**Hand-over: sand-bed rover**

I visited a research group that studies how a lunar rover should share its pull between its wheels so that it doesn't dig itself into loose soil. They need a test vehicle for their indoor sand bed: a four-wheeled rover prototype, driven by radio, without a tether. We would build two a year. It is a premium product: good data matters more to them than price.

What they need:

- The pull and the heading of each wheel are commanded separately. The rover turns on the spot and also drives straight sideways.
- All four wheels stay on the ground, at nearly even load, when one diagonal pair stands 250 mm higher than the other.
- It climbs 20 degrees of loose sand and reaches 0.4 m/s on the level.
- It drives for 2.5 hours on its own supply, at an average of 200 W.
- A 200 mm rock passes between the left and right wheels.
- Any wheel takes 510 N upward, as when it drops off a rock. Someone may lean on the end of the body with 300 N.
- A stop, pressed on the rover or sent by radio, halts it and holds it on the slope. A dead rover can still be pushed out of the bed by hand.
- With its wheels straight it parks in a square of 1.4 m, under a camera rig 0.7 m high.
- Mass is at most 60 kg, so that four people can lift it.
- The body's enclosure meets IP40.

They will open it often to change electronics, and want to do that beside the bed with hand tools. Choice of processes and suppliers is ours.

---

**1. What the sand asks of a wheel**

My parts add up to 68.7 kg, over the 60 kg allowed, so I size with the heavier figure. Each wheel carries 68.7 × 9.81 / 4 = 168 N. With an assumed rolling resistance of 0.18 in sand, the slope asks 674 N × (sin 20° + 0.18 cos 20°) = 344 N. On a stock 300 x 105 mm air tyre, that is 344 × 0.15 / 4 = 13 N·m a wheel.

**2. Four wheels down on twisted ground**

A rigid frame would lift a wheel. Springs would need ±125 mm of travel. To keep the load change within half of 168 N, their rate could be only 0.67 N/mm, and the body would sag 250 mm.

I use two rocker beams with a differential. The wheelbase is 850 mm and each beam swings ±20°, which allows 850 × sin 20° = 291 mm of twist. A lever on each pivot shaft drives a link to a bar that turns on a post in the body. When one beam tips up the other tips down, and the body takes their mean pitch.

Polyurethane buffers end the swing. The pivot lies 147 mm above the axles, so with the beam tilted, 510 N at a wheel press one buffer alone with 510 × (425 cos 20° + 147 sin 20°) / 58 = 3,950 N, and with about 5,400 N when the wheel stands at 90°. A rubber buffer of the same 40 x 15 mm is rated at 3,500 N. The lever's wing covers only about 70 % of the buffer's face, which makes 5,400 / 0.7 = 7,700 N, so I ask for 9,000 N.

Behind the buffer, the stop bracket's arm of 25 x 13 mm bends with 5,400 × 24 = 130 N·m, or 184 MPa in 6061-T6. The bracket's lower M8 screw is pulled with 5,400 × 52 × 55 / (55² + 20²) = 4,500 N, and the lever's wing sees about 30 MPa. A single key in the lever would be pressed with 5,400 × 58 / (12.5 × 3 × 20) = 418 MPa, close to its yield. Two opposite keys, counted as one and a half, see 279 MPa.

The 300 N lean puts 300 × 320.5 / (2 × 70) = 687 N into each link. The post therefore stands on a long bearer that spreads its moment over the 4 mm floor.

**3. A steering axis beside the tyre**

An axis through the tyre's middle would need a fork over the tyre. The steering unit, 199 mm tall from leg to motor tip, would start above 300 mm instead of at 206 mm, and lift the beams with it. I put the axis 172 mm inboard of the tyre's middle.

The price is that the steering must hold the wheel's pull: 24 × 172 / 150 = 28 N·m rated, and 62 N·m at the wheel's 54 N·m peak. A 22 mm gearmotor gives 0.48 N·m, and a 100 to 1 strain wave set at 70 % makes 33.6 N·m of it; the peak is 77 N·m. Its brake holds 0.05 × 14 × 100 = 70 N·m.

The wheels swing 90° round the beam's end, for driving sideways, and 70° inward. Turning on the spot takes 47°. Hard stops follow 3° later; at the inner one the tyre is 7 mm from the beam. The unequal range makes the legs left- and right-handed.

**4. A short drive without backlash**

Without gears, 13 N·m would take 31 motors of 0.42 N·m. A planetary gearhead of 100 to 1 needs two or more stages in line, and its backlash would sit in the force loop. A size 17 strain wave set gives 0.42 × 100 × 0.7 = 29 N·m; the set itself is rated 24 N·m, with peaks of 54.

Two 6906 bearings, 31 mm apart between centres, carry the wheel. The outer one is 28.5 mm from the tyre's middle, so 510 N loads it with 510 × 59.5 / 31 = 980 N. Pull is read from motor current, so reducer friction has to be calibrated out.

**5. Beams that resist twist**

The tyre stands 235 mm outboard of the beam: 510 N twists it with 120 N·m. An open channel of 50 x 30 x 3 mm would see 120,000 × 3 / 990 = 360 MPa and yield. The closed tube sees 16 MPa.

On a level beam, bending is worst with the wheel at 90°: 510 × 597 = 304 N·m. At the 23 mm cable hole, 3.3 cm³ of section modulus remains, which gives 92 MPa in 6061-T6.

The 25 mm pivot shaft, in 42CrMo4, runs in bearings 87 mm apart. It bends with 510 × 281.5 = 144 N·m, or 94 MPa. At the rocker's end stop, 5,400 × 31.5 = 170 N·m of bending and 5,400 × 58 = 313 N·m of torque make about 210 MPa.

**6. A body that opens**

A welded tub would be stiff but shut. I screw 2 mm sheets to 15 mm square bars, so any wall comes off and the lid needs six thumb screws. The pivots sit in a narrow case across the underside. Its channel ties both end plates together against the wheels' moment.

**7. Energy, stopping and cables**

Two batteries in series hold 2 × 25.6 × 12 = 614 Wh. Eight servo drivers run the motors, one each.

A safety relay cuts the drivers' supply and closes every brake. A wheel brake of 0.5 N·m holds 50 N·m at the wheel; the slope pulls with 674 × sin 20° × 0.15 / 4 = 8.6 N·m. A small separate battery lifts the wheel brakes while a button is held, for pushing.

Four cables run inside the beam to each corner and end in keyed connectors. The two to the drive hang in a 205 mm loop, tied at both ends to keep it off the tyre.

**Making two a year**

No piece earns a tool.

- Sheets: 5052, laser cut. Only the case channel and the battery straps are bent.
- Frame bars: 6061, sawn, then drilled and tapped in jigs.
- Housings, caps and rims: 6061, turned. Seats that must run true to each other are cut in one chucking where they face the same way; the steering housing's two bearing seats don't, and take two.
- Legs and brackets: 6061, milled.
- Shafts under the wheels' load: 42CrMo4, turned, with ground journals.
- Cable guides and elbows: PA12, printed from powder, since their shapes slope and curve.
- Bought: tyres, motors, reducers, brakes, encoders, bearings, seals, rod ends, buffers, batteries, electronics except the power and stop boards, connectors and fasteners.

**Assembly and service**

1. Screw bars, posts and bearer to the floor.
2. Build both pivots on their end plates, hang them under the floor and close the case.
3. Fit bar and links; adjust the links until the two dowels in each pivot shaft's flange lie parallel to the floor.
4. Build the electronics tray on the bench, then fit it, then the walls.
5. Draw the looms into the beams and bolt the beams on.
6. Build steering units and drives apart, join them, bolt on the corners and plug them in.
7. Fit the wheels, then the batteries from below, then the lid.

A battery comes down after four screws. A corner comes off at four plugs and four screws.

**Check against the brief**

- Separate pull and heading, turn on the spot, sideways: met in range and torque; accuracy of pull to be tested.
- 250 mm twist: met, 291 mm. Evenness of load to be tested.
- 20° of sand: torque met, 24 N·m against 13; grip to be tested.
- 0.4 m/s: met without slip, 30 rpm × π × 0.3 m = 0.47 m/s. That leaves 15 % for slip, which is to be measured in the sand.
- 2.5 hours at 200 W: met with new batteries, 614 / 200 = 3.1 hours. Once they hold less than 82 % of that, they must be replaced. The 200 W itself is to be measured.
- 200 mm rock: met between the drives, 251 mm under the case's screw heads. With the wheels straight, that lane is about 630 mm wide. Beside each wheel the leg leaves only 97 mm, so the buyer must still tell me whether the lane is wide enough.
- 510 N at a wheel: missed at one bearing, the rest to be tested. At the rocker's end stop, buffers, stop brackets, screws, levers and keys bear the 5,400 N by the sums above. The pivot's inner bearing then gets (5,400 × 118.5 + 510 × 109.5) / 87 = 8,000 N, just over its static rating of 7,800 N, so its races may take a slight dent. Before release it must give way to a stronger one, such as a cylindrical roller bearing NU 205 of the same size. The buffers give less than rubber ones, so a fast swing ends harder. Away from the stop, the beam and shaft stresses above are low, but links and post are sized only for the lean and see part of the shock too. How much must be worked out before release, and their sizes checked against it; the whole path is to be tested.
- 300 N lean: to be tested. I estimate that the body pitches by 0.8°.
- Stop and hold: met on torque, 50 N·m against 8.6; the stop circuit is to be tested. Pushing by hand: provided for, to be tested.
- Parking space: met, 1,150 x 1,241 mm and 600 mm high. While the wheels swing, the length grows to about 1.37 m.
- 60 kg: missed, 68.7 kg. With both batteries on their hatches (2 × 4.0 kg) and the lid (1.8 kg) taken off first, four people lift 68.7 - 9.8 = 58.9 kg, to be checked on scales; batteries and lid then go back on in the bed. Question to the buyer, to be answered before release: is that acceptable, or must I lighten the rover by 8.7 kg?
- IP40: to be tested. It doesn't keep dust out, so the body will need cleaning.
- Driving by radio: provided for, range to be tested.
- Opening with hand tools: met, six thumb screws free the lid over the electronics.
- Price: not costed.

design.py (build123d, millimetres) builds the pieces and their assembly, and ends with product, the parts list, where each made piece names the folder of its shop programs. Its other words: bodies: what moves as one, the first standing still; joins: how the copies of a body hold; joints: a tree, each at 0 in the pose drawn; stops: copies that meet at the end of a range; loops: pins that close a linkage; couples: gears, screws, belts and cables; rolls: how it runs on the floor; cables: drawn only; order: each copy with the way it comes from, and how far; show: about six seconds of the product at work; along: threaded on before the wire is fixed; yearly: how many are made in a year; spec: the ratings, loads, sizes and flows of such a product; drives: what moves each axis. Part 1 of 4:

FILE: design.py
"""Four-wheeled lunar rover prototype: a box on two rocker beams, with a steered, driven wheel at each corner.

Forward is -y and the rover's left is +x. The right rocker is the left one turned half round, so all corners share their pieces;
only the legs are handed.
"""

import math
from collections import namedtuple

from build123d import *


X, Y, Z = Vector(1, 0, 0), Vector(0, 1, 0), Vector(0, 0, 1)
UP = (Align.CENTER, Align.CENTER, Align.MIN)
DOWN = (Align.CENTER, Align.CENTER, Align.MAX)
PITCH = {2.5: 0.45, 3: 0.5, 4: 0.7, 5: 0.8, 6: 1, 8: 1.25, 10: 1.5}
CLEAR = {2.5: 2.9, 3: 3.4, 4: 4.5, 5: 5.5, 6: 6.6, 8: 9}
LEAD_IN = 0.5
SLIP = 0.04  # comes off a spigot
K5 = 0.01  # goes onto a bearing's journal
BOND = 0.02  # room for retaining compound
GRIP = 0.02  # comes off the hole that keeps a dowel

# A turned piece along z. outside, inside: steps (diameter, to z) or tapers (diameter, to z, end diameter) from start on.
# grooves: (diameter, from z, to z). thread: (diameter, pitch) of the step that is threaded.
Turned = namedtuple("Turned", "start outside inside edge grooves thread", defaults=((), LEAD_IN, (), None))
# Like holes that are entered at points, along way. kind: drill, ream or tap. sink: a counterbore (diameter, depth).
Holes = namedtuple("Holes", "kind d points way depth blind sink pitch", defaults=(False, None, None))


def ring(pcd, count, z, first=0):
    """Points on a bolt circle."""
    angles = [math.radians(first + 360 * k / count) for k in range(count)]
    return [(pcd / 2 * math.cos(a), pcd / 2 * math.sin(a), z) for a in angles]


def both(*values):
    return [side * v for v in values for side in (-1, 1)]


# ---------------------------------------------------------------- skeleton
TYRE_D, TYRE_W = 300, 105
AXLE_Z = TYRE_D / 2
PIVOT_Z = 297
STEER_X, STEER_Y = 396, 425
WHEEL_OUT = 172  # steering axis to the tyre's middle
ROCK = 20
STEER_OUT, STEER_IN = 90, 70  # the controller's limits: round the beam's end, and toward its middle
STOP_OUT, STOP_IN = STEER_OUT + 3, STEER_IN + 3  # the hard stops; at the inner one the tyre is 7 short of the beam

# ---------------------------------------------------------------- body
BODY_W, BODY_L, BODY_Z, WALL_H = 480, 660, 335, 205
SKIN = 2
FLOOR_T = 4
FLOOR_Z, LID_Z = BODY_Z + FLOOR_T, BODY_Z + WALL_H
INNER_W, INNER_L = BODY_W - 2 * SKIN, BODY_L - 2 * SKIN
BAR = 15  # square bar of the frame
RAIL_PLAY = 0.5
POST_X, POST_Y, POST_H = (INNER_W - BAR) / 2, (INNER_L - BAR) / 2, LID_Z - FLOOR_Z
LONG_RAIL, SHORT_RAIL = INNER_L - 2 * BAR - 2 * RAIL_PLAY, INNER_W - 2 * BAR - 2 * RAIL_PLAY
RAIL_ZS = FLOOR_Z + BAR / 2, LID_Z - BAR / 2
SIDE_SCREW_YS, SIDE_SCREW_ZS = both(100, 250), (380, 500)
END_SCREW_XS, END_SCREW_ZS = [0, *both(160)], (395, 485)
FLOOR_SCREW_XS, FLOOR_SCREW_YS = both(80), both(180)
CASE_SCREW_YS = both(45, 70)
LID_SCREWS = [(x, y) for x in both(POST_X) for y in (-POST_Y, 0, POST_Y)]
SIDE_SCREWS = [(y, z) for y in SIDE_SCREW_YS for z in RAIL_ZS] + [(y, z) for y in both(POST_Y) for z in SIDE_SCREW_ZS]
END_SCREWS = [(x, z) for x in END_SCREW_XS for z in RAIL_ZS] + [(x, z) for x in both(POST_X) for z in END_SCREW_ZS]
PORT_D, PORT_FLANGE, PORT_LIP, PORT_Z, HARNESS_D = 40, 48, 2.2, 379, 22  # grommets in the side walls
FRONT_PORT, FRONT_PORT_BORE = (154, 422), 12
PANEL_HOLE, AERIAL_HOLE = 22.3, 6.5  # 22 mm panel devices; SMA bulkhead sockets
DEVICE_Z = 492
DEVICE_XS = {"Stop button": 75, "Main switch": 140, "Lamp": 15, "Charging socket": 195, "Reset button": -35, "Release button": -104}  # rear wall
AERIAL_XS, AERIAL_Z, AERIAL_OUT, AERIAL_TIPS = (-198, -140, -68), 505, 25, (600, 600, 580)

POST_HOLES = [
    Holes("tap", 5, [(0, 0, 0)], Z, 14, blind=True),
    Holes("tap", 5, [(0, 0, POST_H)], -Z, 12, blind=True),
    Holes("tap", 4, [(BAR / 2, 0, z - FLOOR_Z) for z in SIDE_SCREW_ZS], -X, BAR),
    Holes("tap", 4, [(0, BAR / 2, z - FLOOR_Z) for z in END_SCREW_ZS], -Y, BAR),
]
WALL_TAPS = Holes("tap", 4, [(BAR / 2, y, 0) for y in SIDE_SCREW_YS], -X, BAR)
TOP_RAIL_HOLES = [WALL_TAPS, Holes("tap", 5, [(0, 0, BAR / 2)], -Z, BAR)]
SILL_HOLES = [
    WALL_TAPS,
    Holes("tap", 5, [(0, y, BAR / 2) for y in FLOOR_SCREW_YS], -Z, BAR),
    Holes("drill", CLEAR[5], [(0, y, BAR / 2) for y in CASE_SCREW_YS], -Z, BAR),
]
CROSS_RAIL_HOLES = [
    Holes("tap", 4, [(BAR / 2, y, 0) for y in END_SCREW_XS], -X, BAR),
    Holes("tap", 5, [(0, y, BAR / 2) for y in FLOOR_SCREW_XS], -Z, BAR),
]

# ---------------------------------------------------------------- bought units
Bearing = namedtuple("Bearing", "bore od w")
B688, B6001, B6205, B6906 = Bearing(8, 16, 5), Bearing(12, 28, 8), Bearing(25, 52, 15), Bearing(30, 47, 9)
B32907, TAPER_CUP_W, TAPER_RACE, TAPER_RIB = Bearing(35, 55, 14), 11.5, (48, 52.6), 44  # taper rollers; the raceway's two ends
SHAFT_SEAL, HUB_SEAL, SPINDLE_SEAL = Bearing(30, 40, 7), Bearing(35, 45, 7), Bearing(40, 50, 7)  # DIN 3760
WAVE_WASHER, WAVE_WASHER_H = Bearing(12.8, 15.6, 0.2), 0.9  # 1.9 high when free, so it presses with 20 N
Clip = namedtuple("Clip", "t groove slot lug b hole gap")  # DIN 471 and 472; a snap ring has no lugs
CLIP_6, RING_30 = Clip(0.7, 5.7, 0.8, 2.7, 1.3, 1.2, 1.5), Clip(1.5, 29, 1.6, 0, 2.3, 0, 3)
RING_8 = Clip(1, 7.6, 1.1, 0, 1.3, 0, 1.5)  # on the rotor's front bearing, against the wave generator's thrust in braking
CLIP_28, CLIP_47, CLIP_52 = Clip(1.2, 29.4, 1.3, 4.8, 2.9, 2, 5.4), Clip(1.75, 49.5, 1.85, 6.4, 4.4, 2.5, 7.3), Clip(2, 55, 2.15, 6.7, 4.7, 2.5, 7.6)
Key = namedtuple("Key", "b h l shaft hub")  # DIN 6885, with the depths of its keyways
SMALL_KEY, LEVER_KEY = Key(2, 2, 8, 1.2, 1), Key(8, 7, 28, 4, 3.3)
O_CORD, O_DEPTH, O_ROOM = 1.5, 1.2, 4.1  # O-ring, the depth of its step, and what that adds to the diameter
# keyed circular connectors: the coupling's thread and its length, the plug's body, and an angled plug's height to its bend and its arm
Connector = namedtuple("Connector", "thread reach body bend arm")
HYBRID, M12, M8 = Connector(15, 8, 17, 21, 29), Connector(12, 8, 13, 19, 27), Connector(8, 6, 9, 14, 20)
COUPLING_PITCH, STRAIGHT_PLUG_L = 1, 42
SOCKET_D, SOCKET_PITCH, SOCKET_TAIL, SOCKET_FLANGE = 16, 1.5, 9, 4  # the thread that screws into a housing
TIE_W, TIE_T, TIE_AT = 2.5, 1, 15  # cable ties; how far along the wheel motor's plug one sits
POWER_CABLE, SIGNAL_CABLE = 6, 5
# strain wave sets: the circular spline with its bolt and pitch circles, the cup with its boss, the wave generator's hub, and the room round the cup
Reducer = namedtuple("Reducer", "d w pcd teeth length boss boss_t bore cup_pcd cup_n hub hub_l room")
WHEEL_SET = Reducer(60, 6.5, 54, 43.18, 21.4, 27.2, 3.6, 10, 19, 6, 18.8, 11.1, 48)  # size 17
STEER_SET = Reducer(70, 7.5, 62, 50.8, 21.3, 32, 4.3, 16, 24, 8, 20.9, 12.2, 56)  # size 20
SPLINE_N, SPLINE_PLAY, CUP_SCREW, CUP_TAP = 12, 0.02, 5, 12
WAVE_BORE, WAVE_RATIO = 6, 100  # the hub is ordered with a keyed bore
# Teeth, cup and wave generator are packed with strain wave grease, 10 g in size 17 and 16 g in size 20; the taper rollers take the same grease
CLAMP_RING_T, CLAMP_RING_BORE = 2, 8
# frameless motor
STATOR_D, STATOR_BORE, STACK_L, WINDING_L, STATOR_RIM, STATOR_SLOTS = 50, 35, 14, 4, 1.6, 18
ROTOR_BORE, ROTOR_L, AIR_GAP, ROTOR_POLES = 26, 18, 0.6, 20
COIL_OUT, COIL_IN = STATOR_D / 2 - STATOR_RIM, STATOR_BORE / 2 + 1.3
# brake and encoder
BRAKE_D, BRAKE_L, BRAKE_PCD, BRAKE_FLANGE, BRAKE_DISC, BRAKE_PLATE, BRAKE_HUB, BRAKE_HUB_L = 46, 27.5, 40, 2.5, 4, 2.5, 10.5, 8
ENCODER_D, ENCODER_L, ENCODER_EAR = 30, 10, 2
# steering gearmotor
GEARMOTOR_D, GEARMOTOR_L, GEARHEAD_L, GEARMOTOR_PILOT, GEARMOTOR_PCD, GEARMOTOR_OUTLET = 22, 93, 26, 12, 17, 78
SENSOR_D, SENSOR_PITCH, SENSOR_THREAD, SENSOR_L, SENSOR_GAP = 5, 0.5, 26, 31, 0.8  # its length ends at the plug
LOCK_NUT_D, LOCK_NUT_T, LOCK_NUT_PITCH = 50, 11, 1.5  # GUK, with a nylon ring
EYE_D, EYE_W, BALL_D, BALL_W, ROD_END_L, ROD_END_THREAD = 24, 9, 15.88, 12, 42, 25  # rod end M8, ISO 12240
BUFFER_D, BUFFER_H, BUFFER_STUD = 40, 15, 12  # M8; 510 N at a wheel that stands at 90 degrees puts 5400 N on it
CLINCH_HOLE, CLINCH_SHANK, CLINCH_D, CLINCH_T = 6.4, 0.9, 8.7, 2  # self-clinching nut M5

# ---------------------------------------------------------------- beam
BEAM_X, BEAM_L, BEAM_W, BEAM_H, BEAM_R = 333, 940, 30, 50, 2
BEAM_WALL = 3
JOINT_SCREWS = [(y, z) for y in both(28) for z in both(13)]  # one pattern for the pivot and both corners
JOINT_DOWELS = [(y, 0) for y in both(28)]
DOWEL_SLOT = 7, 5 + SLIP  # in the beam the first dowel has a reamed hole, and the second a slot that points at it
BEAM_JOINTS = {-1: [0], 1: both(STEER_Y)}  # the face that a flange lies on, and where: the pivot inboard, the corners outboard
SLEEVE_D, SLEEVE_HEAD = 11, 3  # keeps the screws, at 10 N m, from crushing the tube
BEAM_GROMMET_D, LEAD_Y = 16, 375  # where the home sensor's lead and the steering motor's enter; a driver's plug passes both holes
ELBOW_D, ELBOW_BORE, ELBOW_RISE, ELBOW_R, ELBOW_TURN, ELBOW_MOUTH = 27, 20, 8, 22, 60, 8
ELBOW_HOLE, ELBOW_SPIGOT = 23, (22.6, 4)  # the spigot lines the beam's hole
ELBOW_SLIT = POWER_CABLE + 0.5  # along its underside, so that the cables are laid in with their plugs on
ELBOW_FOOT, ELBOW_FOOT_T, ELBOW_SCREW_YS = (29, 56), 5, both(20)
GUIDE_L, GUIDE_WALL, GUIDE_LIP, GUIDE_PLAY = 9, 2, 1.5, 0.15  # lines the beam's open end
# The drive's cables are tied to a tongue that points them down, away from the tyre; places along it count from the beam's end
TONGUE_SLOPE, TONGUE_Z, TONGUE_W, TONGUE_T, TONGUE_ROOT, TONGUE_TIE, TONGUE_TIP = 50, -15.5, 16, 3, -4, 13, 18
TONGUE_NECK = POWER_CABLE + SIGNAL_CABLE
BEAM_SLEEVE = Turned(SLEEVE_HEAD * -1, [(14, 0), (SLEEVE_D - 0.5, BEAM_W - BEAM_WALL)], [(CLEAR[6], BEAM_W - BEAM_WALL)], 0.2)


def beam_dowels(face, k):
    """Where the first or the second dowel of each joint enters that face."""
    dy, z = JOINT_DOWELS[k]
    return [(face * BEAM_W / 2, y + dy, z) for y in BEAM_JOINTS[face]]


def beam_joint(face):
    """The holes of the joints whose flanges lie on that face: sleeves go in from the other face and stand on this wall."""
    near, far, y0 = face * BEAM_W / 2, -face * BEAM_W / 2, BEAM_JOINTS[face]
    return [
        Holes("drill", SLEEVE_D, [(far, y + dy, z) for y in y0 for dy, z in JOINT_SCREWS], face * X, BEAM_WALL),
        Holes("drill", CLEAR[6], [(near, y + dy, z) for y in y0 for dy, z in JOINT_SCREWS], -face * X, BEAM_WALL),
        Holes("ream", 5, beam_dowels(face, 0), -face * X, BEAM_WALL),
    ]


BEAM_GROMMETS = Holes("drill", BEAM_GROMMET_D, [(0, y, -BEAM_H / 2) for y in both(LEAD_Y)], Z, BEAM_WALL)
BEAM_SOCKETS = Holes("tap", SOCKET_D, [(0, y, BEAM_H / 2) for y in both(LEAD_Y)], -Z, BEAM_WALL, pitch=SOCKET_PITCH)
BEAM_HOLES = [
    *beam_joint(-1),
    *beam_joint(1),
    Holes("drill", ELBOW_HOLE, [(0, 0, BEAM_H / 2)], -Z, BEAM_WALL),
    Holes("tap", 3, [(0, y, BEAM_H / 2) for y in ELBOW_SCREW_YS], -Z, BEAM_WALL),
    BEAM_GROMMETS,
    BEAM_SOCKETS,
]

# ---------------------------------------------------------------- pivot: z runs outboard from the case's end
CASE_W, CASE_Z = 170, 254
CASE_T, CASE_BEND, CASE_PLAY = 3, 4, 0.5  # the channel ties the end plates together against the wheels' moment
CASE_L, CASE_H = BODY_W - 2 * CASE_PLAY, BODY_Z - CASE_Z - CASE_PLAY
END_W, END_T, END_TOP, END_BOTTOM, END_BORE = CASE_W - 2 * CASE_T, 20, BODY_Z - PIVOT_Z, CASE_Z + CASE_T - PIVOT_Z, 62
END_TAP_Z = POST_X - BODY_W / 2
CASE_SIDE_ZS, CASE_UNDER_YS = (275, 305), both(45)
PIVOT_PCD, PIVOT_FLANGE_D, PIVOT_FLANGE_T = 74, 86, 12
WALL_NOTCH_D = PIVOT_FLANGE_D + 2  # the side wall's lower edge clears the housing's flange
PIVOT_FACE = BEAM_X - BEAM_W / 2 - BODY_W / 2
PIVOT_NOSE = PIVOT_FACE - PIVOT_FLANGE_T - 1
PIVOT_SEAT, PIVOT_SPAN = 54, 72  # the outer bearing's shoulder, and the spacers' length
PIVOT_INNER = PIVOT_SEAT - 2 * B6205.w - PIVOT_SPAN
SPACER_L, LEVER_T = 9, 30
LEVER_Z = PIVOT_INNER - SPACER_L - LEVER_T
LEVER_KEY_Z = LEVER_Z + 1.5 + LEVER_KEY.l / 2
END_WASHER_T = 5  # hardened; it bridges the lever's bore, and clamps lever, spacers and inner rings to the shaft's shoulder
# A bracket on the case's end reaches over each wing of the lever and carries its buffer
BUFFER_Y, BUFFER_TOP, BUFFER_Z = 58, 43, LEVER_Z + LEVER_T / 2
STOP_W, STOP_FOOT_T, STOP_ARM_T, STOP_NOSE, STOP_BLEND, STOP_HEEL, STOP_SCREW_YS = 25, 18, 13, 12, 10, -27, (-17, 18)
PIVOT_HOUSING = Turned(
    PIVOT_INNER - 7,
    [(END_BORE - 1, -END_T), (END_BORE - SLIP, 0), (PIVOT_FLANGE_D, PIVOT_FLANGE_T), (END_BORE, PIVOT_NOSE)],
    [(B6205.od, PIVOT_SEAT), (SHAFT_SEAL.od, PIVOT_SEAT + 8), (SHAFT_SEAL.bore + 1, PIVOT_NOSE)],
    grooves=[(CLIP_52.groove, PIVOT_INNER - CLIP_52.slot, PIVOT_INNER)],
)
PIVOT_HOUSING_HOLES = [Holes("tap", 6, ring(PIVOT_PCD, 4, 0, 45), Z, PIVOT_FLANGE_T)]
PIVOT_SHAFT = Turned(LEVER_Z + 0.5, [(B6205.bore - 0.02, PIVOT_INNER - 2), (B6205.bore + K5, PIVOT_SEAT), (SHAFT_SEAL.bore, PIVOT_NOSE + 1), (76, PIVOT_FACE)])
PIVOT_SHAFT_HOLES = [
    Holes("tap", 6, [(x, y, PIVOT_FACE) for x, y in JOINT_SCREWS], -Z, PIVOT_FLANGE_T),
    Holes("ream", 5 - GRIP, [(x, y, PIVOT_FACE) for x, y in JOINT_DOWELS], -Z, PIVOT_FLANGE_T),
    Holes("tap", 10, [(0, 0, PIVOT_SHAFT.start)], Z, 20, blind=True),
]
PIVOT_INNER_SPACER = Turned(0, [(31, PIVOT_SPAN)], [(B6205.bore + 0.2, PIVOT_SPAN)])
PIVOT_OUTER_SPACER = Turned(0, [(B6205.od - 0.2, PIVOT_SPAN)], [(46, PIVOT_SPAN)])
SHAFT_SPACER = Turned(0, [(31, SPACER_L)], [(B6205.bore + 0.2, SPACER_L)])
STOP_BRACKET_HOLES = [
    Holes("drill", CLEAR[8], [(0, y, -END_T) for y in STOP_SCREW_YS], -Z, STOP_FOOT_T),
    Holes("tap", 8, [(0, BUFFER_TOP, BUFFER_Z)], Y, STOP_ARM_T),
]
END_PLATE_HOLES = [
    Holes("drill", CLEAR[6], ring(PIVOT_PCD, 4, 0, 45), -Z, END_T),
    Holes("tap", 8, [(x, y, -END_T) for x in both(BUFFER_Y) for y in STOP_SCREW_YS], Z, 14, blind=True),
    Holes("tap", 5, [(x, END_TOP, END_TAP_Z) for x in CASE_SCREW_YS], -Y, 13, blind=True),
    Holes("tap", 5, [(x, END_BOTTOM, END_TAP_Z) for x in CASE_UNDER_YS], Y, 11, blind=True),
    *[Holes("tap", 5, [(side * END_W / 2, z - PIVOT_Z, END_TAP_Z) for z in CASE_SIDE_ZS], -side * X, 11, blind=True) for side in (1, -1)],
]

# ---------------------------------------------------------------- differential
LEVER_R, LEVER_TIP, LEVER_ROOT, LEVER_HUB = 70, 11, 16, 22
WING_L, WING_T, WING_TOP = 72, 6, BUFFER_TOP - BUFFER_H  # a wing lies flat on its buffer at the end of the rocker's range; the other is 10 off the case
LEVER_WINDOW, LEVER_WINDOW_X = (75, 160), 183.5  # in the floor, over the case
LINK_X, LINK_L, LINK_Z = BODY_W / 2 + LEVER_Z - BALL_W / 2, 105, PIVOT_Z + LEVER_R
BAR_SWING = round(math.degrees(math.asin(LEVER_R * math.sin(math.radians(ROCK)) / LINK_X)), 1)
LINK_NUT_AT, JAM_NUT_T = 22, 4
LINK_TUBE_L, LINK_AF = LINK_L - 2 * (LINK_NUT_AT + JAM_NUT_T), 13
LINK_HOLES = [Holes("tap", 8, [(0, 0, end * LINK_TUBE_L / 2)], -end * Z, 19, blind=True) for end in (1, -1)]
LEVER_HOLES = [Holes("tap", 8, [(0, LEVER_R, LEVER_T)], -Z, LEVER_T)]
DIFF_W, DIFF_H, DIFF_BOSS, DIFF_BLEND = 24, 24, 38, 10
DIFF_GAP, DIFF_WEB, DIFF_CHANNEL, DIFF_FORK = BALL_W + 0.05, 4, 28, 128
DIFF_WINDOW = 22
DIFF_HOLES = [Holes("drill", 8.4, [(x, 0, DIFF_H / 2) for x in both(LINK_X)], -Z, DIFF_H)]
# The bar's post stands on a flat bearer, which spreads its moment over the floor between the batteries
BEARER_W, BEARER_L, BEARER_T, BEARER_NOSE = 50, 210, 8, 23  # the nose reaches past the post's axis
BEARER_Y = LINK_L + BEARER_NOSE - BEARER_L / 2
BEARER_SCREWS = [(x, y) for x in both(15) for y in (-70, 50)]
BAR_POST_Z = FLOOR_Z + BEARER_T
BAR_POST_FOOT, BAR_POST_PCD, BAR_POST_SEAT = 6, 32, LINK_Z - B6001.w - BAR_POST_Z
BAR_POST_H = BAR_POST_SEAT + 2 * B6001.w - 0.2
BAR_POST = Turned(0, [(44, BAR_POST_FOOT), (16, BAR_POST_SEAT), (B6001.bore + K5 / 2, BAR_POST_H)])
BAR_POST_HOLES = [Holes("tap", 5, ring(BAR_POST_PCD, 4, BAR_POST_FOOT, 45), -Z, BAR_POST_FOOT), Holes("tap", 5, [(0, 0, BAR_POST_H)], -Z, 11, blind=True)]
BAR_POST_SCREWS = [(x, LINK_L + y) for x, y, _ in BAR_POST_HOLES[0].points]
BEARER_HOLES = [
    Holes("drill", CLEAR[5], [(x, y - BEARER_Y, BEARER_T / 2) for x, y in BAR_POST_SCREWS], -Z, BEARER_T),
    Holes("tap", 5, [(x, y - BEARER_Y, BEARER_T / 2) for x, y in BEARER_SCREWS], -Z, BEARER_T),
]

# ---------------------------------------------------------------- steering: z runs up the axis from the leg's top
LEG_TOP = 206
NECK_D, NECK_Z = 68, 12
SPINDLE_FLANGE_D, SPINDLE_FLANGE_T, SPINDLE_PILOT, SPINDLE_PCD, SPINDLE_DOWEL = 54, 6, 12, 23, 23
SEAL_CAP_Z, SEAL_CAP_PCD, SPINDLE_SEAL_Z = SPINDLE_FLANGE_T + 1, 61.5, 8.3
# Two taper roller bearings stand back to back on a shoulder of the housing. The nut is drawn up until they drag with 0.5 N m, which is
# about 1 kN; 510 N at the tyre then move the cup's teeth 0.016 off centre
LOWER_Z, SHOULDER_H, SHOULDER_BORE, TAPER_SEAT = 16, 9, 50, B32907.od - 0.04  # the seats are P7
SHOULDER_Z = LOWER_Z + B32907.w
UPPER_Z = SHOULDER_Z + SHOULDER_H
NUT_Z = UPPER_Z + B32907.w
NUT_TOP = NUT_Z + LOCK_NUT_T
SPINDLE_TOP = NUT_TOP + 1.5
STEER_SPLINE_Z = SPINDLE_TOP + STEER_SET.length
# The home flat begins under the sensor and reaches past either stop
SENSOR_Z, SENSOR_SEAT, HOME_W, HOME_ARC = SHOULDER_Z + SHOULDER_H / 2, NECK_D / 2 - 1, 7, 120
SENSOR_FACE, SENSOR_PLUG_DROOP = B32907.bore / 2 + SENSOR_GAP, 30
HOME_FLOOR = B32907.bore / 2 * math.cos(math.radians(HOME_ARC / 2))
BRACKET_Z, STEER_FLANGE_T, STEER_PCD, BRACKET_BORE = 56, 8, 84, 75
BRACKET_BACK, BRACKET_NOSE, BRACKET_W = BEAM_X + BEAM_W / 2 - STEER_X, 56, 94
BRACKET_H, BRACKET_BASE, BRACKET_BACK_T, GUSSET_T, GUSSET_TIP, BRACKET_R = PIVOT_Z + BEAM_H / 2 - LEG_TOP - BRACKET_Z, 12, 10, 6, 14, 8.5
MOTOR_CAP_D, MOTOR_CAP_TOP, MOTOR_CAP_T, MOTOR_CAP_SINK = 74, 106, 4, 5.5
# A lug under the seal cap runs in a track in the leg, and stops the motor's peak torque with 2400 N at either end
STOP_R, STOP_TRACK_W, STOP_TRACK_DEEP, STOP_PLAY, STOP_LUG_ARC = 32, 8, 4, 0.5, 10  # the arc: degrees to each side
STOP_LUG_W, STOP_RUN_ON = STOP_TRACK_W - 2 * STOP_PLAY, STOP_LUG_ARC - math.degrees(STOP_PLAY / STOP_R)
STOP_LUG, STOP_TRACK = (180 - STOP_LUG_ARC, 180 + STOP_LUG_ARC), (180 - STOP_IN - STOP_RUN_ON, 180 + STOP_OUT + STOP_RUN_ON)  # from and to
SPINDLE = Turned(
    -3,
    [
        (SPINDLE_PILOT - SLIP, 0), (SPINDLE_FLANGE_D, SPINDLE_FLANGE_T), (SPINDLE_SEAL.bore, LOWER_Z), (B32907.bore + K5, NUT_Z - 3),
        (B32907.bore, NUT_TOP), (STEER_SET.boss, SPINDLE_TOP), (STEER_SET.bore - 0.02, SPINDLE_TOP + 3.5),
    ],
    grooves=[(32.7, NUT_Z - 3, NUT_Z)],
    thread=(B32907.bore, LOCK_NUT_PITCH),
)
SPINDLE_HOLES = [
    Holes("tap", CUP_SCREW, ring(STEER_SET.cup_pcd, STEER_SET.cup_n, SPINDLE_TOP), -Z, CUP_TAP, blind=True),
    Holes("tap", 6, ring(SPINDLE_PCD, 4, 0, 45), Z, 10, blind=True),
    Holes("ream", 4 - GRIP, [(-SPINDLE_DOWEL, 0, 0)], Z, SPINDLE_FLANGE_T),
]
STEERING_HOUSING = Turned(
    NECK_Z,
    [(NECK_D, BRACKET_Z - STEER_FLANGE_T), (BRACKET_W, BRACKET_Z), (BRACKET_BORE - SLIP, BRACKET_Z + BRACKET_BASE), (MOTOR_CAP_D, STEER_SPLINE_Z + 3.7)],
    [
        (TAPER_SEAT, SHOULDER_Z), (SHOULDER_BORE, UPPER_Z), (TAPER_SEAT, NUT_Z), (STEER_SET.room, STEER_SPLINE_Z),
        (STEER_SET.d + SPLINE_PLAY, STEER_SPLINE_Z + 3.7),
    ],
)
STEERING_HOUSING_HOLES = [
    Holes("tap", 3, ring(STEER_SET.pcd, SPLINE_N, STEER_SPLINE_Z), -Z, 7.5, blind=True),
    Holes("tap", 5, ring(STEER_PCD, 4, BRACKET_Z, 45), -Z, STEER_FLANGE_T),
    Holes("tap", 3, ring(SEAL_CAP_PCD, 6, NECK_Z, 30), Z, 8, blind=True),
    Holes("tap", SENSOR_D, [(-NECK_D / 2, 0, SENSOR_Z)], X, (NECK_D - SHOULDER_BORE) / 2 + 0.5, sink=(12, NECK_D / 2 - SENSOR_SEAT), pitch=SENSOR_PITCH),
]
SEAL_CAP = Turned(
    STOP_PLAY - STOP_TRACK_DEEP,
    [(NECK_D, NECK_Z), (TAPER_SEAT - SLIP, LOWER_Z - 0.5)],
    [(SPINDLE_FLANGE_D + 2, SEAL_CAP_Z), (SPINDLE_SEAL.bore + 1, SPINDLE_SEAL_Z), (SPINDLE_SEAL.od, LOWER_Z - 0.5)],
    0.4,
)
SEAL_CAP_HOLES = [Holes("drill", CLEAR[3], ring(SEAL_CAP_PCD, 6, SEAL_CAP_Z, 30), Z, NECK_Z - SEAL_CAP_Z)]
MOTOR_CAP = Turned(
    STEER_SPLINE_Z + 4,
    [(MOTOR_CAP_D, MOTOR_CAP_TOP)],
    [(STEER_SET.d + SPLINE_PLAY, STEER_SPLINE_Z + STEER_SET.w), (53, MOTOR_CAP_TOP - MOTOR_CAP_T), (GEARMOTOR_PILOT + 0.05, MOTOR_CAP_TOP)],
)
MOTOR_CAP_HOLES = [
    Holes("drill", CLEAR[3], ring(STEER_SET.pcd, SPLINE_N, MOTOR_CAP_TOP), -Z, MOTOR_CAP_TOP - STEER_SPLINE_Z - STEER_SET.w, sink=(6, MOTOR_CAP_SINK)),
    Holes("drill", CLEAR[2.5], ring(GEARMOTOR_PCD, 4, MOTOR_CAP_TOP, 45), -Z, MOTOR_CAP_T),
]
BRACKET_HOLES = [
    Holes("drill", CLEAR[5], ring(STEER_PCD, 4, 0, 45), Z, BRACKET_BASE),
    Holes("tap", 6, [(BRACKET_BACK, y, BRACKET_H - BEAM_H / 2 + z) for y, z in JOINT_SCREWS], X, BRACKET_BACK_T + 0.5),
    Holes("ream", 5 - GRIP, [(BRACKET_BACK, y, BRACKET_H - BEAM_H / 2 + z) for y, z in JOINT_DOWELS], X, BRACKET_BACK_T + 0.5),
]

# ---------------------------------------------------------------- wheel drive: z runs outboard along the axle from the steering axis
DRIVE_D = 105
DRIVE_PILOT, DRIVE_PCD = 70, 90
LEG_FACE, LEG_T, LEG_H = 34, 12, LEG_TOP - AXLE_Z
PORT_TURN, PORT_AT, PORT_FLAT = 60, 45, 50  # the motor's socket: degrees from upright, its place along the axle, and its seat
JOINT_Z, GEAR_FLANGE_T = 58, 12  # where the motor housing meets the gear housing
BRAKE_Z, COVER_Z, COVER_END, COVER_END_T, COVER_FLANGE_T, COVER_BORE, COVER_PCD = 2, 8, -50, 6, 4, 50, 62
MOTOR_FLOOR, STACK_Z = 12, 18
SHIELD_Z, SHIELD_T, SHIELD_D, SHIELD_PCD, SHIELD_SINK = 52, 12, 70, 60, 7.5  # its rim centres the motor, over 4 behind the O-ring
SPLINE_Z, WHEEL_SEAT, WHEEL_SPAN, TIE_SINK = 76, 148, 22, 7
WHEEL_BORE = B6906.od - 0.03  # P7, so that the bearings keep the reducer's cup centred when warm; they go into the housing at 100 C
ROTOR_Z, REAR_BEARING_Z, FRONT_BEARING_Z = STACK_Z - (ROTOR_L - STACK_L) / 2, MOTOR_FLOOR - B688.w, SHIELD_Z + 5
ROTOR_RING_Z = FRONT_BEARING_Z + B688.w
CUP_Z, WHEEL_INNER = SPLINE_Z + WHEEL_SET.length, WHEEL_SEAT - 2 * B6906.w - WHEEL_SPAN
RIM_D, RIM_BEAD, RIM_W, RIM_DISC, RIM_LIP, RIM_PCD, RIM_N, VALVE_Z = 170, 152, 80, 4, 3, 122, 8, 14  # a 6 inch bead seat
HUB_D, HUB_T, HUB_PILOT, HUB_PCD = 100, 8, 50, 80
HUB_Z = WHEEL_OUT - RIM_DISC
NOSE_Z = HUB_Z - HUB_T - 1
ROTOR_KEY_ZS = SPLINE_Z - WHEEL_SET.hub_l / 2, BRAKE_Z - BRAKE_FLANGE - BRAKE_HUB_L / 2 - 1
DISC_ROOM = 1  # the rotor shaft's shoulder stands back from the brake's disc, which floats on its key
MOTOR_HOUSING = Turned(
    BRAKE_Z,
    [(COVER_BORE - SLIP, COVER_Z), (DRIVE_PILOT - 1, LEG_FACE - LEG_T), (DRIVE_PILOT - SLIP, LEG_FACE), (DRIVE_D, JOINT_Z)],
    [
        (12, REAR_BEARING_Z - WAVE_WASHER_H), (B688.od + 0.01, MOTOR_FLOOR),  # the rear bearing slides here on a wave washer; the front one locates the rotor
        (STATOR_D - STATOR_RIM, STACK_Z), (STATOR_D + 0.05, SHIELD_Z), (SHIELD_D, JOINT_Z),
    ],
    0.4,
)
MOTOR_HOUSING_HOLES = [
    Holes("drill", CLEAR[5], ring(DRIVE_PCD, 6, LEG_FACE, 30), Z, JOINT_Z - LEG_FACE),
    Holes("drill", CLEAR[4], ring(DRIVE_PCD, 3, LEG_FACE, 60), Z, JOINT_Z - LEG_FACE, sink=(8, TIE_SINK)),
    Holes("tap", 3, ring(COVER_PCD, 4, COVER_Z, 45), Z, 8, blind=True),
    Holes("tap", 3, ring(BRAKE_PCD, 3, BRAKE_Z, 270), Z, MOTOR_FLOOR - BRAKE_Z),
    Holes("tap", 3, ring(SHIELD_PCD, 3, SHIELD_Z, 60), -Z, 7, blind=True),
    Holes("tap", SOCKET_D, [(PORT_FLAT, 0, PORT_AT)], -X, SOCKET_TAIL + 1.5, blind=True, pitch=SOCKET_PITCH),
    Holes("drill", 8, [(PORT_FLAT, 0, PORT_AT)], -X, PORT_FLAT - STATOR_D / 2 + 1),
]
GEAR_HOUSING = Turned(
    JOINT_Z,
    [(DRIVE_D, JOINT_Z + GEAR_FLANGE_T), (76, 104), (64, NOSE_Z)],
    [
        (SHIELD_D + O_ROOM, JOINT_Z + O_DEPTH), (SHIELD_D, SHIELD_Z + SHIELD_T + 0.5), (WHEEL_SET.d + SPLINE_PLAY, SPLINE_Z),
        (WHEEL_SET.room, WHEEL_INNER - 6), (WHEEL_BORE, WHEEL_SEAT), (42, NOSE_Z - HUB_SEAL.w), (HUB_SEAL.od, NOSE_Z),
    ],
    0.4,
    [(CLIP_47.groove, WHEEL_INNER - CLIP_47.slot, WHEEL_INNER)],
)
GEAR_HOUSING_HOLES = [
    Holes("tap", 5, ring(DRIVE_PCD, 6, JOINT_Z, 30), Z, GEAR_FLANGE_T),
    Holes("tap", 4, ring(DRIVE_PCD, 3, JOINT_Z, 60), Z, GEAR_FLANGE_T),
    Holes("tap", 3, ring(WHEEL_SET.pcd, SPLINE_N, SPLINE_Z), Z, 7, blind=True),
]
END_SHIELD = Turned(
    SHIELD_Z,
    [(SHIELD_D - SLIP / 2, SHIELD_Z + SHIELD_T)],
    [(48, FRONT_BEARING_Z - 1), (B688.od + BOND, FRONT_BEARING_Z + B688.w), (13, SHIELD_Z + SHIELD_T)],
    0.4,
)
END_SHIELD_HOLES = [Holes("drill", CLEAR[3], ring(SHIELD_PCD, 3, SHIELD_Z + SHIELD_T, 60), -Z, SHIELD_T, sink=(6, SHIELD_SINK))]
BRAKE_COVER = Turned(
    COVER_END,
    [(54, COVER_Z - COVER_FLANGE_T), (DRIVE_PILOT - 1, COVER_Z)],
    [(SOCKET_D, COVER_END + COVER_END_T), (COVER_BORE, COVER_Z - O_DEPTH), (COVER_BORE + O_ROOM, COVER_Z)],
    0.4,
    thread=(SOCKET_D, SOCKET_PITCH),
)
BRAKE_COVER_HOLES = [Holes("drill", CLEAR[3], ring(COVER_PCD, 4, COVER_Z, 45), -Z, COVER_FLANGE_T)]
ROTOR_SHAFT = Turned(
    BRAKE_Z - BRAKE_L - ENCODER_L + 3,
    [
        (WAVE_BORE - 0.01, BRAKE_Z - BRAKE_FLANGE + DISC_ROOM), (B688.bore + K5 / 2, MOTOR_FLOOR), (10, ROTOR_Z - 2), (28, ROTOR_Z),
        (ROTOR_BORE - 0.03, ROTOR_Z + ROTOR_L), (10, FRONT_BEARING_Z), (B688.bore + K5 / 2, SPLINE_Z - WHEEL_SET.hub_l),
        (WAVE_BORE - 0.01, SPLINE_Z + 2.5),
    ],
    edge=0.3,
    grooves=[(CLIP_6.groove, SPLINE_Z, SPLINE_Z + CLIP_6.slot), (RING_8.groove, ROTOR_RING_Z, ROTOR_RING_Z + RING_8.slot)],
)
WHEEL_SHAFT = Turned(
    CUP_Z - 3,
    [
        (WHEEL_SET.bore - 0.02, CUP_Z), (WHEEL_SET.boss, CUP_Z + 1.5), (B6906.bore - 0.1, WHEEL_INNER - 4), (B6906.bore + K5, WHEEL_SEAT),
        (HUB_SEAL.bore, HUB_Z - HUB_T), (HUB_D, HUB_Z), (HUB_PILOT - SLIP, HUB_Z + 11),
    ],
    [(0, HUB_Z + 3), (38, HUB_Z + 11)],
    grooves=[(RING_30.groove, WHEEL_INNER - RING_30.slot, WHEEL_INNER)],
)
WHEEL_SHAFT_HOLES = [
    Holes("tap", CUP_SCREW, ring(WHEEL_SET.cup_pcd, WHEEL_SET.cup_n, CUP_Z), Z, CUP_TAP, blind=True),
    Holes("tap", 8, ring(HUB_PCD, 4, HUB_Z), -Z, HUB_T),
]
WHEEL_SPACER = Turned(0, [(B6906.od - 0.2, WHEEL_SPAN)], [(42, WHEEL_SPAN)])
WHEEL_INNER_SPACER = Turned(0, [(34, WHEEL_SPAN)], [(B6906.bore + 0.2, WHEEL_SPAN)], 0.3)
RIM_HALF = Turned(
    0, [(RIM_BEAD, RIM_W / 2), (RIM_D, RIM_W / 2 + RIM_LIP)],
    [(HUB_PILOT, RIM_DISC), (136, 7, 141), (141, 22), (144, RIM_W / 2), (144, RIM_W / 2 + RIM_LIP, 150)], 0.8,
)
RIM_HOLES = [
    Holes("drill", CLEAR[8], ring(HUB_PCD, 4, 0), Z, RIM_DISC),
    Holes("drill", CLEAR[6], ring(RIM_PCD, RIM_N, 0, 180 / RIM_N), Z, RIM_DISC),
]
# The outer half centres the wheel; the inner one is bolted to it in the tyre, and clears the hub's pilot and screws
INNER_RIM_BORE, INNER_RIM_HOLE = 52, 10
INNER_RIM_HALF = RIM_HALF._replace(inside=[(INNER_RIM_BORE, RIM_DISC), *RIM_HALF.inside[1:]])
INNER_RIM_HOLES = [RIM_HOLES[0]._replace(d=INNER_RIM_HOLE), RIM_HOLES[1]]
VALVE_HOLE = [Holes("drill", 10, [(RIM_BEAD / 2, 0, VALVE_Z)], -X, 6.5)]
TREAD_BLOCKS, TREAD_GROOVE, TREAD_SLANT, TREAD_DEEP, TREAD_RIBS = 40, 3, 25, 3.5, both(8, 25)  # straight grooves
LEG_HOLES = [
    Holes("drill", CLEAR[5], [(LEG_FACE, y, z) for y, z, _ in ring(DRIVE_PCD, 6, 0)], -X, LEG_T),
    Holes("drill", CLEAR[6], ring(SPINDLE_PCD, 4, LEG_H, 45), -Z, LEG_T),
    Holes("ream", SPINDLE_PILOT, [(0, 0, LEG_H)], -Z, LEG_T),
    Holes("ream", 4, [(-SPINDLE_DOWEL, 0, LEG_H)], -Z, LEG_T),
]

# ---------------------------------------------------------------- supply and electronics
# Each battery is strapped to a hatch under the floor: four screws let it down on its slack lead, and its plug is pulled in the open.
BATTERY, BATTERY_Y = (181, 167, 77), 222
BATTERY_SOCKET, BATTERY_PLUG, BATTERY_PLUG_IN = (12, 20, 20), (8, 16, 22), 6
BATTERY_PLUG_AT = ((BATTERY[0] + BATTERY_SOCKET[0]) / 2, 58, 34)  # the floor of its socket
HATCH, HATCH_T, HATCH_SCREWS = (270, 186), 4, [(x, y) for x in both(126) for y in both(60)]
CRADLE_T, CRADLE_RIM, CRADLE_R, CRADLE_PLAY, HATCH_PLAY = 6, 5, 8, 0.2, 0.5  # the cradle centres the hatch in the floor's window
STRAP_W, STRAP_T, STRAP_BEND, STRAP_FOOT, STRAP_PLAY = 60, 2, 2, 24, 1
PAD, PAD_T, PAD_SQUEEZE = (160, 30), 5, 1.6  # sponge, which presses with about 190 N
STRAP_SPAN, STRAP_H = BATTERY[0] + 2 * STRAP_PLAY, BATTERY[2] - CRADLE_T + PAD_T - PAD_SQUEEZE  # inside
STRAP_SCREWS = [(x, y) for x in both(STRAP_SPAN / 2 + STRAP_FOOT - 7) for y in both(18)]
CRADLE = STRAP_SPAN + 2 * STRAP_FOOT, BATTERY[1] + 2 * CRADLE_RIM
PILLARS, PILLAR_L = [(x, y) for x in both(180) for y in both(200)], 85
TRAY, TRAY_T = (390, 580), 4
TRAY_Z = FLOOR_Z + PILLAR_L + TRAY_T
# The lead between the batteries crosses the left lever and link, so it is tied under the tray, through pairs of holes between the drivers
SERIES_D, SERIES_X, TRAY_TIE_YS, TRAY_TIE_W, TIE_HOLE, TIE_HOLE_PITCH = 5, 169, both(90), 6, 4, 9
TIE_HOLES = [(SERIES_X + x, y) for x in both(TIE_HOLE_PITCH / 2) for y in TRAY_TIE_YS]
BOARD_T, BOARD_LIFT, BOARD_EDGE = 1.6, 8, 5
POWER_BOARD, POWER_BOARD_AT, STOP_BOARD, STOP_BOARD_AT = (120, 150), (0, -30), (100, 60), (0, 100)
POWER_OUT_X, POWER_OUT_YS, POWER_IN, POWER_IN_PITCH, POWER_CHOPPER = 51, (-48, -20, 8, 36), (0, 63), 7.2, (0, -65)
POWER_BOARD_SCREWS = [(x, y) for x in both(POWER_BOARD[0] / 2 - BOARD_EDGE) for y in both(POWER_BOARD[1] / 2 - BOARD_EDGE)]
STOP_BOARD_SCREWS = [(x, y) for x in both(STOP_BOARD[0] / 2 - BOARD_EDGE) for y in both(STOP_BOARD[1] / 2 - BOARD_EDGE)]
STOP_PLUGS = {
    "supply": (-32, 22), "relay": (-8, 22), "lamp": (14, 22), "release": (30, 22), "charger": (-34, -22), "router": (-20, -22),
    "controller": (-2, -22), "drivers": (26, -22),
}
EAR, EAR_T, PLUG = 8, 3, (10, 10, 8)
Module = namedtuple("Module", "size plugs")  # a cased unit with two ears and its sockets on top
DRIVER = Module((56, 64, 24), {"motor": (18, -16), "feedback": (18, 16), "supply": (-18, -18), "bus 1": (-18, 4), "bus 2": (-18, 20)})
CONTROLLER = Module(
    (130, 90, 40),
    {
        "supply": (0, 34), "left bus": (50, 34), "right bus": (-50, 34), "inertial": (-52, -10), "ethernet": (-28, 34), "drivers": (26, 34),
        "watchdog": (-52, 12),
    },
)
INERTIAL = Module((36, 40, 16), {"data": (0, 0)})
CHOPPER = Module((60, 80, 30), {"supply": (-15, 28)})
CONVERTER = Module((60, 100, 30), {"plus": (18, 38), "minus": (18, -20), "out": (-14, -38)})
CONTACTOR = Module((44, 50, 34), {"in": (12, 14), "out": (12, -14), "coil": (-12, -14)})
FUSE = Module((26, 64, 22), {"in": (0, 22), "out": (0, -22)})
ROUTER = Module((76, 56, 22), {"aerial 1": (-26, 18), "aerial 2": (10, 18), "supply": (24, -18), "ethernet": (0, -18)})
RECEIVER = Module((44, 56, 20), {"aerial": (0, 18), "contact": (0, -18)})
SAFETY_RELAY = Module(
    (46, 80, 26),
    {"radio": (-14, 30), "reset": (0, 30), "button": (14, 30), "coil 1": (14, 14), "coil 2": (14, -2), "board": (14, -18), "watchdog": (0, -30)},
)
RELEASE_BATTERY = Module((56, 64, 32), {"out": (-14, -4), "charger": (14, -22)})
DRIVER_X, DRIVER_YS = 160, (135, 45)  # wheel and steering driver
MODULES = {
    "Controller": (CONTROLLER, 0, -215), "Inertial unit": (INERTIAL, -125, -245), "Brake chopper": (CHOPPER, 125, -235),
    "Converter": (CONVERTER, 10, 205), "Main fuse": (FUSE, 150, 235), "Router": (ROUTER, -145, 245), "Stop receiver": (RECEIVER, -68, 240),
    "Safety relay": (SAFETY_RELAY, -82, 140), "Release battery": (RELEASE_BATTERY, -96, -128),
}
CONTACTORS = [(CONTACTOR, 85, 200), (CONTACTOR, 85, 118)]
DRIVERS = [(DRIVER, x, y) for x in both(DRIVER_X) for y in both(*DRIVER_YS)]


def ear_screws(module):
    return [(0, y) for y in both((module.size[1] + EAR) / 2)]


BOARD_PILLARS = [(x0 + x, y0 + y) for (x0, y0), screws in ((POWER_BOARD_AT, POWER_BOARD_SCREWS), (STOP_BOARD_AT, STOP_BOARD_SCREWS)) for x, y in screws]
MODULE_SCREWS = [(x0 + x, y0 + y) for module, x0, y0 in [*MODULES.values(), *CONTACTORS, *DRIVERS] for x, y in ear_screws(module)]
TRAY_HOLES = [Holes("tap", 3, [(x, y, TRAY_T) for x, y in BOARD_PILLARS + MODULE_SCREWS], -Z, TRAY_T)]
FRAME_SCREWS = [(x, y) for x in both(POST_X) for y in [*both(POST_Y), *FLOOR_SCREW_YS]] + [(x, y) for x in FLOOR_SCREW_XS for y in both(POST_Y)]
HATCH_NUTS = [(x, y0 + y) for y0 in both(BATTERY_Y) for x, y in HATCH_SCREWS]
HATCH_HOLES = [Holes("tap", 4, [(x, y, HATCH_T) for x, y in STRAP_SCREWS], -Z, HATCH_T)]


# ================================================================ features
def contour(start, steps, edge, outward):
    """The (radius, z) corners of a turned side. Corners that stand out are chamfered, and slight steps ramped; outward is 1 outside and -1 inside."""
    points, z = [], start
    for k, (d, end, *taper) in enumerate(steps):
        last = taper[0] if taper else d
        before = outward * (d - steps[k - 1][-1 if len(steps[k - 1]) > 2 else 0]) / 2 if k else edge * 2
        after = outward * (last - steps[k + 1][0]) / 2 if k + 1 < len(steps) else edge * 2
        for r, at, rise, way in ((d / 2, z, before, 1), (last / 2, end, after, -1)):
            cut = 0 if not r or rise <= 0 or taper else rise if rise < 0.6 and 0 <= k - way < len(steps) else min(edge, rise * 0.6)
            points += [(r - outward * cut, at), (r, at + way * max(cut, edge))][::way] if cut else [(r, at)]
        z = end
    return [p for k, p in enumerate(points) if not k or math.dist(p, points[k - 1]) > 1e-6]


def turn(piece):
    """Draws a turned piece's section and cuts its grooves."""
    inside = piece.inside or [(0, piece.outside[-1][1])]
    with BuildSketch(Plane.XZ) as section:
        Polygon(*contour(piece.start, piece.outside, piece.edge, 1), *contour(piece.start, inside, piece.edge, -1)[::-1], align=None)
        for d, low, high in piece.grooves:
            in_bore = any(0 < d - step[0] < 4 for step in piece.inside)
            with Locations((d / 2, low)):
                Rectangle(3, high - low, align=(Align.MAX if in_bore else Align.MIN, Align.MIN), mode=Mode.SUBTRACT)
    return section.sketch


def facing(point, way):
    """A place at that point whose z looks that way."""
    return Location(Plane(point, z_dir=way))


def core_depth(holes):
    """How deep a blind tapped hole is drilled."""
    return holes.depth + 2.5 * (holes.pitch or PITCH[holes.d])


def drills(table):
    """The solids that a table of holes takes out."""
    tools = []
    for holes in table:
        steps = [(holes.d, holes.depth), *([holes.sink] if holes.sink else [])]
        if holes.kind == "tap" and holes.blind:
            steps.append((holes.d - (holes.pitch or PITCH[holes.d]), core_depth(holes)))
        tools += [Solid.make_cylinder(d / 2, depth, Plane(p, z_dir=holes.way)) for p in holes.points for d, depth in steps]
    return tools


def turned(piece, table=()):
    """A piece that is turned and then drilled."""
    with BuildPart() as part:
        revolve(turn(piece), Axis.Z)
        if table:
            add(drills(table), mode=Mode.SUBTRACT)
    return part.part


def keyway(key, shaft_d, z):
    """The closed keyway in a shaft along z, open toward +y."""
    with BuildPart() as slot:
        with BuildSketch(Plane((0, shaft_d / 2 - key.shaft, z), Z, Y)):
            SlotOverall(key.l, key.b)
        extrude(amount=key.h)
    return slot.part


def panel(size, t, corner, *holes, table=()):
    """A flat sheet on z = 0; holes: (diameter, points)."""
    with BuildPart() as part:
        with BuildSketch():
            RectangleRounded(*size, corner)
            for d, points in holes:
                with Locations(*points):
                    Circle(d / 2, mode=Mode.SUBTRACT)
        extrude(amount=t)
        if table:
            add(drills(table), mode=Mode.SUBTRACT)
    return part.part


def on_wall(points, mirrored=1):
    return [(mirrored * u, z - BODY_Z - WALL_H / 2) for u, z in points]


DEVICES, AERIALS = on_wall([(x, DEVICE_Z) for x in DEVICE_XS.values()], -1), on_wall([(x, AERIAL_Z) for x in AERIAL_XS], -1)


def frame_bar(length, table):
    with BuildPart() as part:
        Box(BAR, length, BAR)
        add(drills(table), mode=Mode.SUBTRACT)
    return part.part


# ================================================================ body
def make_floor():
    case_screws = [(x, y) for x in both(POST_X) for y in CASE_SCREW_YS]
    with BuildPart() as part:
        add(panel((INNER_W, INNER_L), FLOOR_T, 2, (CLEAR[5], FRAME_SCREWS + case_screws + BEARER_SCREWS + BAR_POST_SCREWS + PILLARS), (CLINCH_HOLE, HATCH_NUTS)))
        with BuildSketch():
            with Locations(*[(x, 0) for x in both(LEVER_WINDOW_X)]):
                RectangleRounded(*LEVER_WINDOW, 3)  # the levers and stop brackets reach up through these
            with Locations(*[(0, y) for y in both(BATTERY_Y)]):
                RectangleRounded(*(side + 2 * HATCH_PLAY for side in CRADLE), CRADLE_R + HATCH_PLAY)
        extrude(amount=FLOOR_T, mode=Mode.SUBTRACT)
    return part.part


def make_lid():
    return panel((BODY_W, BODY_L), SKIN, 3, (CLEAR[5], LID_SCREWS))

def make_side_wall():
    return panel((INNER_L, WALL_H), SKIN, 1, (CLEAR[4], on_wall(SIDE_SCREWS)), (PORT_D, on_wall([(0, PORT_Z)])), (WALL_NOTCH_D, on_wall([(0, PIVOT_Z)])))


def make_front_wall():
    return panel((INNER_W, WALL_H), SKIN, 1, (CLEAR[4], on_wall(END_SCREWS)), (PORT_D, on_wall([FRONT_PORT])))


def make_rear_wall():
    return panel((INNER_W, WALL_H), SKIN, 1, (CLEAR[4], on_wall(END_SCREWS)), (PANEL_HOLE, DEVICES), (AERIAL_HOLE, AERIALS))


def make_post():
    with BuildPart() as part:
        Box(BAR, BAR, POST_H, align=UP)
        add(drills(POST_HOLES), mode=Mode.SUBTRACT)
    return part.part


def make_sill():
    return frame_bar(LONG_RAIL, SILL_HOLES)


def make_top_rail():
    return frame_bar(LONG_RAIL, TOP_RAIL_HOLES)


def make_cross_rail():
    return frame_bar(SHORT_RAIL, CROSS_RAIL_HOLES)


def make_tray():
    return panel(TRAY, TRAY_T, 10, (CLEAR[5], PILLARS), (TIE_HOLE, TIE_HOLES), table=TRAY_HOLES)


def make_battery_strap():
    half, top, foot = STRAP_SPAN / 2, STRAP_H + STRAP_T, STRAP_SPAN / 2 + STRAP_FOOT
    side = [(half, STRAP_H), (half, 0), (foot, 0), (foot, STRAP_T), (half + STRAP_T, STRAP_T), (half + STRAP_T, top)]
    with BuildPart() as part:
        with BuildSketch(Plane.XZ) as hat:
            Polygon(*side, *[(-x, z) for x, z in side[::-1]], align=None)
            for corners, radius in (((side[0], side[4]), STRAP_BEND), ((side[1], side[5]), STRAP_BEND + STRAP_T)):
                fillet([v for v in hat.vertices() if any(math.dist((abs(v.X), v.Y), c) < 1e-6 for c in corners)], radius)
        extrude(amount=STRAP_W / 2, both=True)
        with Locations(*[(x, y, STRAP_T) for x, y in STRAP_SCREWS]):
            Hole(CLEAR[4] / 2, STRAP_T)
    return part.part


def make_battery_hatch():
    return panel(HATCH, HATCH_T, CRADLE_R, (CLEAR[5], HATCH_SCREWS), table=HATCH_HOLES)


def make_battery_cradle():
    with BuildPart() as part:
        add(panel(CRADLE, CRADLE_T, CRADLE_R, (CLEAR[4], STRAP_SCREWS)))
        with BuildSketch():
            RectangleRounded(BATTERY[0] + 2 * CRADLE_PLAY, BATTERY[1] + 2 * CRADLE_PLAY, 2)
        extrude(amount=CRADLE_T, mode=Mode.SUBTRACT)
    return part.part


def make_battery_pad():
    return panel(PAD, PAD_T, 3)


def make_power_board():
    return panel(POWER_BOARD, BOARD_T, 3, (3.2, POWER_BOARD_SCREWS))


def make_stop_board():
    return panel(STOP_BOARD, BOARD_T, 3, (3.2, STOP_BOARD_SCREWS))


# ================================================================ pivots and differential
def make_case_channel():
    with BuildPart() as part:
        with BuildSketch(Plane.YZ) as section:
            Rectangle(CASE_W, CASE_H, align=(Align.CENTER, Align.MIN))
            fillet(section.vertices().group_by(Axis.Y)[0], CASE_BEND + CASE_T)
            with Locations((0, CASE_T)):
                Rectangle(END_W, CASE_H, align=(Align.CENTER, Align.MIN), mode=Mode.SUBTRACT)
            fillet([v for v in section.vertices() if abs(v.Y - CASE_T) < 1e-6], CASE_BEND)
        extrude(amount=CASE_L / 2, both=True)
        with Locations(*[(x, y, CASE_T) for x in both(POST_X) for y in CASE_UNDER_YS]):
            Hole(CLEAR[5] / 2, CASE_T)
        with Locations(*[facing((x, 0, z - CASE_Z), Y) for x in both(POST_X) for z in CASE_SIDE_ZS]):
            Hole(CLEAR[5] / 2)
    return part.part


def bore_edges(part, diameter):
    return part.edges().filter_by(GeomType.CIRCLE).filter_by(lambda e: abs(e.radius - diameter / 2) < 1e-6)


def make_case_end():
    with BuildPart() as part:
        with BuildSketch() as plan:
            with Locations((0, END_BOTTOM)):
                Rectangle(END_W, END_TOP - END_BOTTOM, align=(Align.CENTER, Align.MIN))
            fillet(plan.vertices().group_by(Axis.Y)[0], CASE_BEND + 1)  # clears the channel's bends
            Circle(END_BORE / 2, mode=Mode.SUBTRACT)
        extrude(amount=-END_T)
        chamfer(bore_edges(part, END_BORE), LEAD_IN)
        add(drills(END_PLATE_HOLES), mode=Mode.SUBTRACT)
    return part.part


def make_pivot_housing():
    return turned(PIVOT_HOUSING, PIVOT_HOUSING_HOLES)


def make_pivot_shaft():
    with BuildPart() as part:
        revolve(turn(PIVOT_SHAFT), Axis.Z)
        add(drills(PIVOT_SHAFT_HOLES), mode=Mode.SUBTRACT)
        add([Rot(0, 0, spin) * keyway(LEVER_KEY, B6205.bore, LEVER_KEY_Z) for spin in (0, 180)], mode=Mode.SUBTRACT)
    return part.part


def make_pivot_inner_spacer():
    return turned(PIVOT_INNER_SPACER)


def make_pivot_outer_spacer():
    return turned(PIVOT_OUTER_SPACER)


def make_shaft_spacer():
    return turned(SHAFT_SPACER)


def make_lever():
    cos, sin = math.cos(math.radians(ROCK)), math.sin(math.radians(ROCK))
    wing = [(WING_L * cos + h * sin, h * cos - WING_L * sin) for h in (WING_TOP - WING_T, WING_TOP)]
    side = [(LEVER_ROOT, -LEVER_HUB), *wing, (LEVER_ROOT, (WING_TOP - LEVER_ROOT * sin) / cos), (LEVER_TIP, LEVER_R + LEVER_TIP)]
    with BuildPart() as part:
        with BuildSketch() as plan:
            Polygon(*side, *[(-x, y) for x, y in side[::-1]], align=None)
            for corner, radius in zip(side, (20, 2, 2, 8, 10)):
                fillet([v for v in plan.vertices() if math.dist((abs(v.X), v.Y), corner) < 1e-6], radius)
            Circle(B6205.bore / 2, mode=Mode.SUBTRACT)
        extrude(amount=LEVER_T)
        chamfer(bore_edges(part, B6205.bore), LEAD_IN)
        Box(LEVER_KEY.b, B6205.bore + 2 * LEVER_KEY.hub, LEVER_T, align=UP, mode=Mode.SUBTRACT)  # both keyways
        add(drills(LEVER_HOLES), mode=Mode.SUBTRACT)
    return part.part


def make_stop_bracket():
    top, nose, face = BUFFER_TOP + STOP_ARM_T, BUFFER_Z - STOP_NOSE, -END_T - STOP_FOOT_T
    with BuildPart() as part:
        with BuildSketch(Plane.YZ) as side:
            Polygon((STOP_HEEL, -END_T), (STOP_HEEL, face), (BUFFER_TOP, face), (BUFFER_TOP, nose), (top, nose), (top, -END_T), align=None)
            fillet(side.vertices().sort_by_distance((BUFFER_TOP, face, 0))[0], STOP_BLEND)
        extrude(amount=STOP_W / 2, both=True)
        add(drills(STOP_BRACKET_HOLES), mode=Mode.SUBTRACT)
    return part.part


def make_link():
    with BuildPart() as part:
        with BuildSketch():
            RegularPolygon(LINK_AF / 2, 6, major_radius=False)
        extrude(amount=LINK_TUBE_L / 2, both=True)
        add(drills(LINK_HOLES), mode=Mode.SUBTRACT)
    return part.part
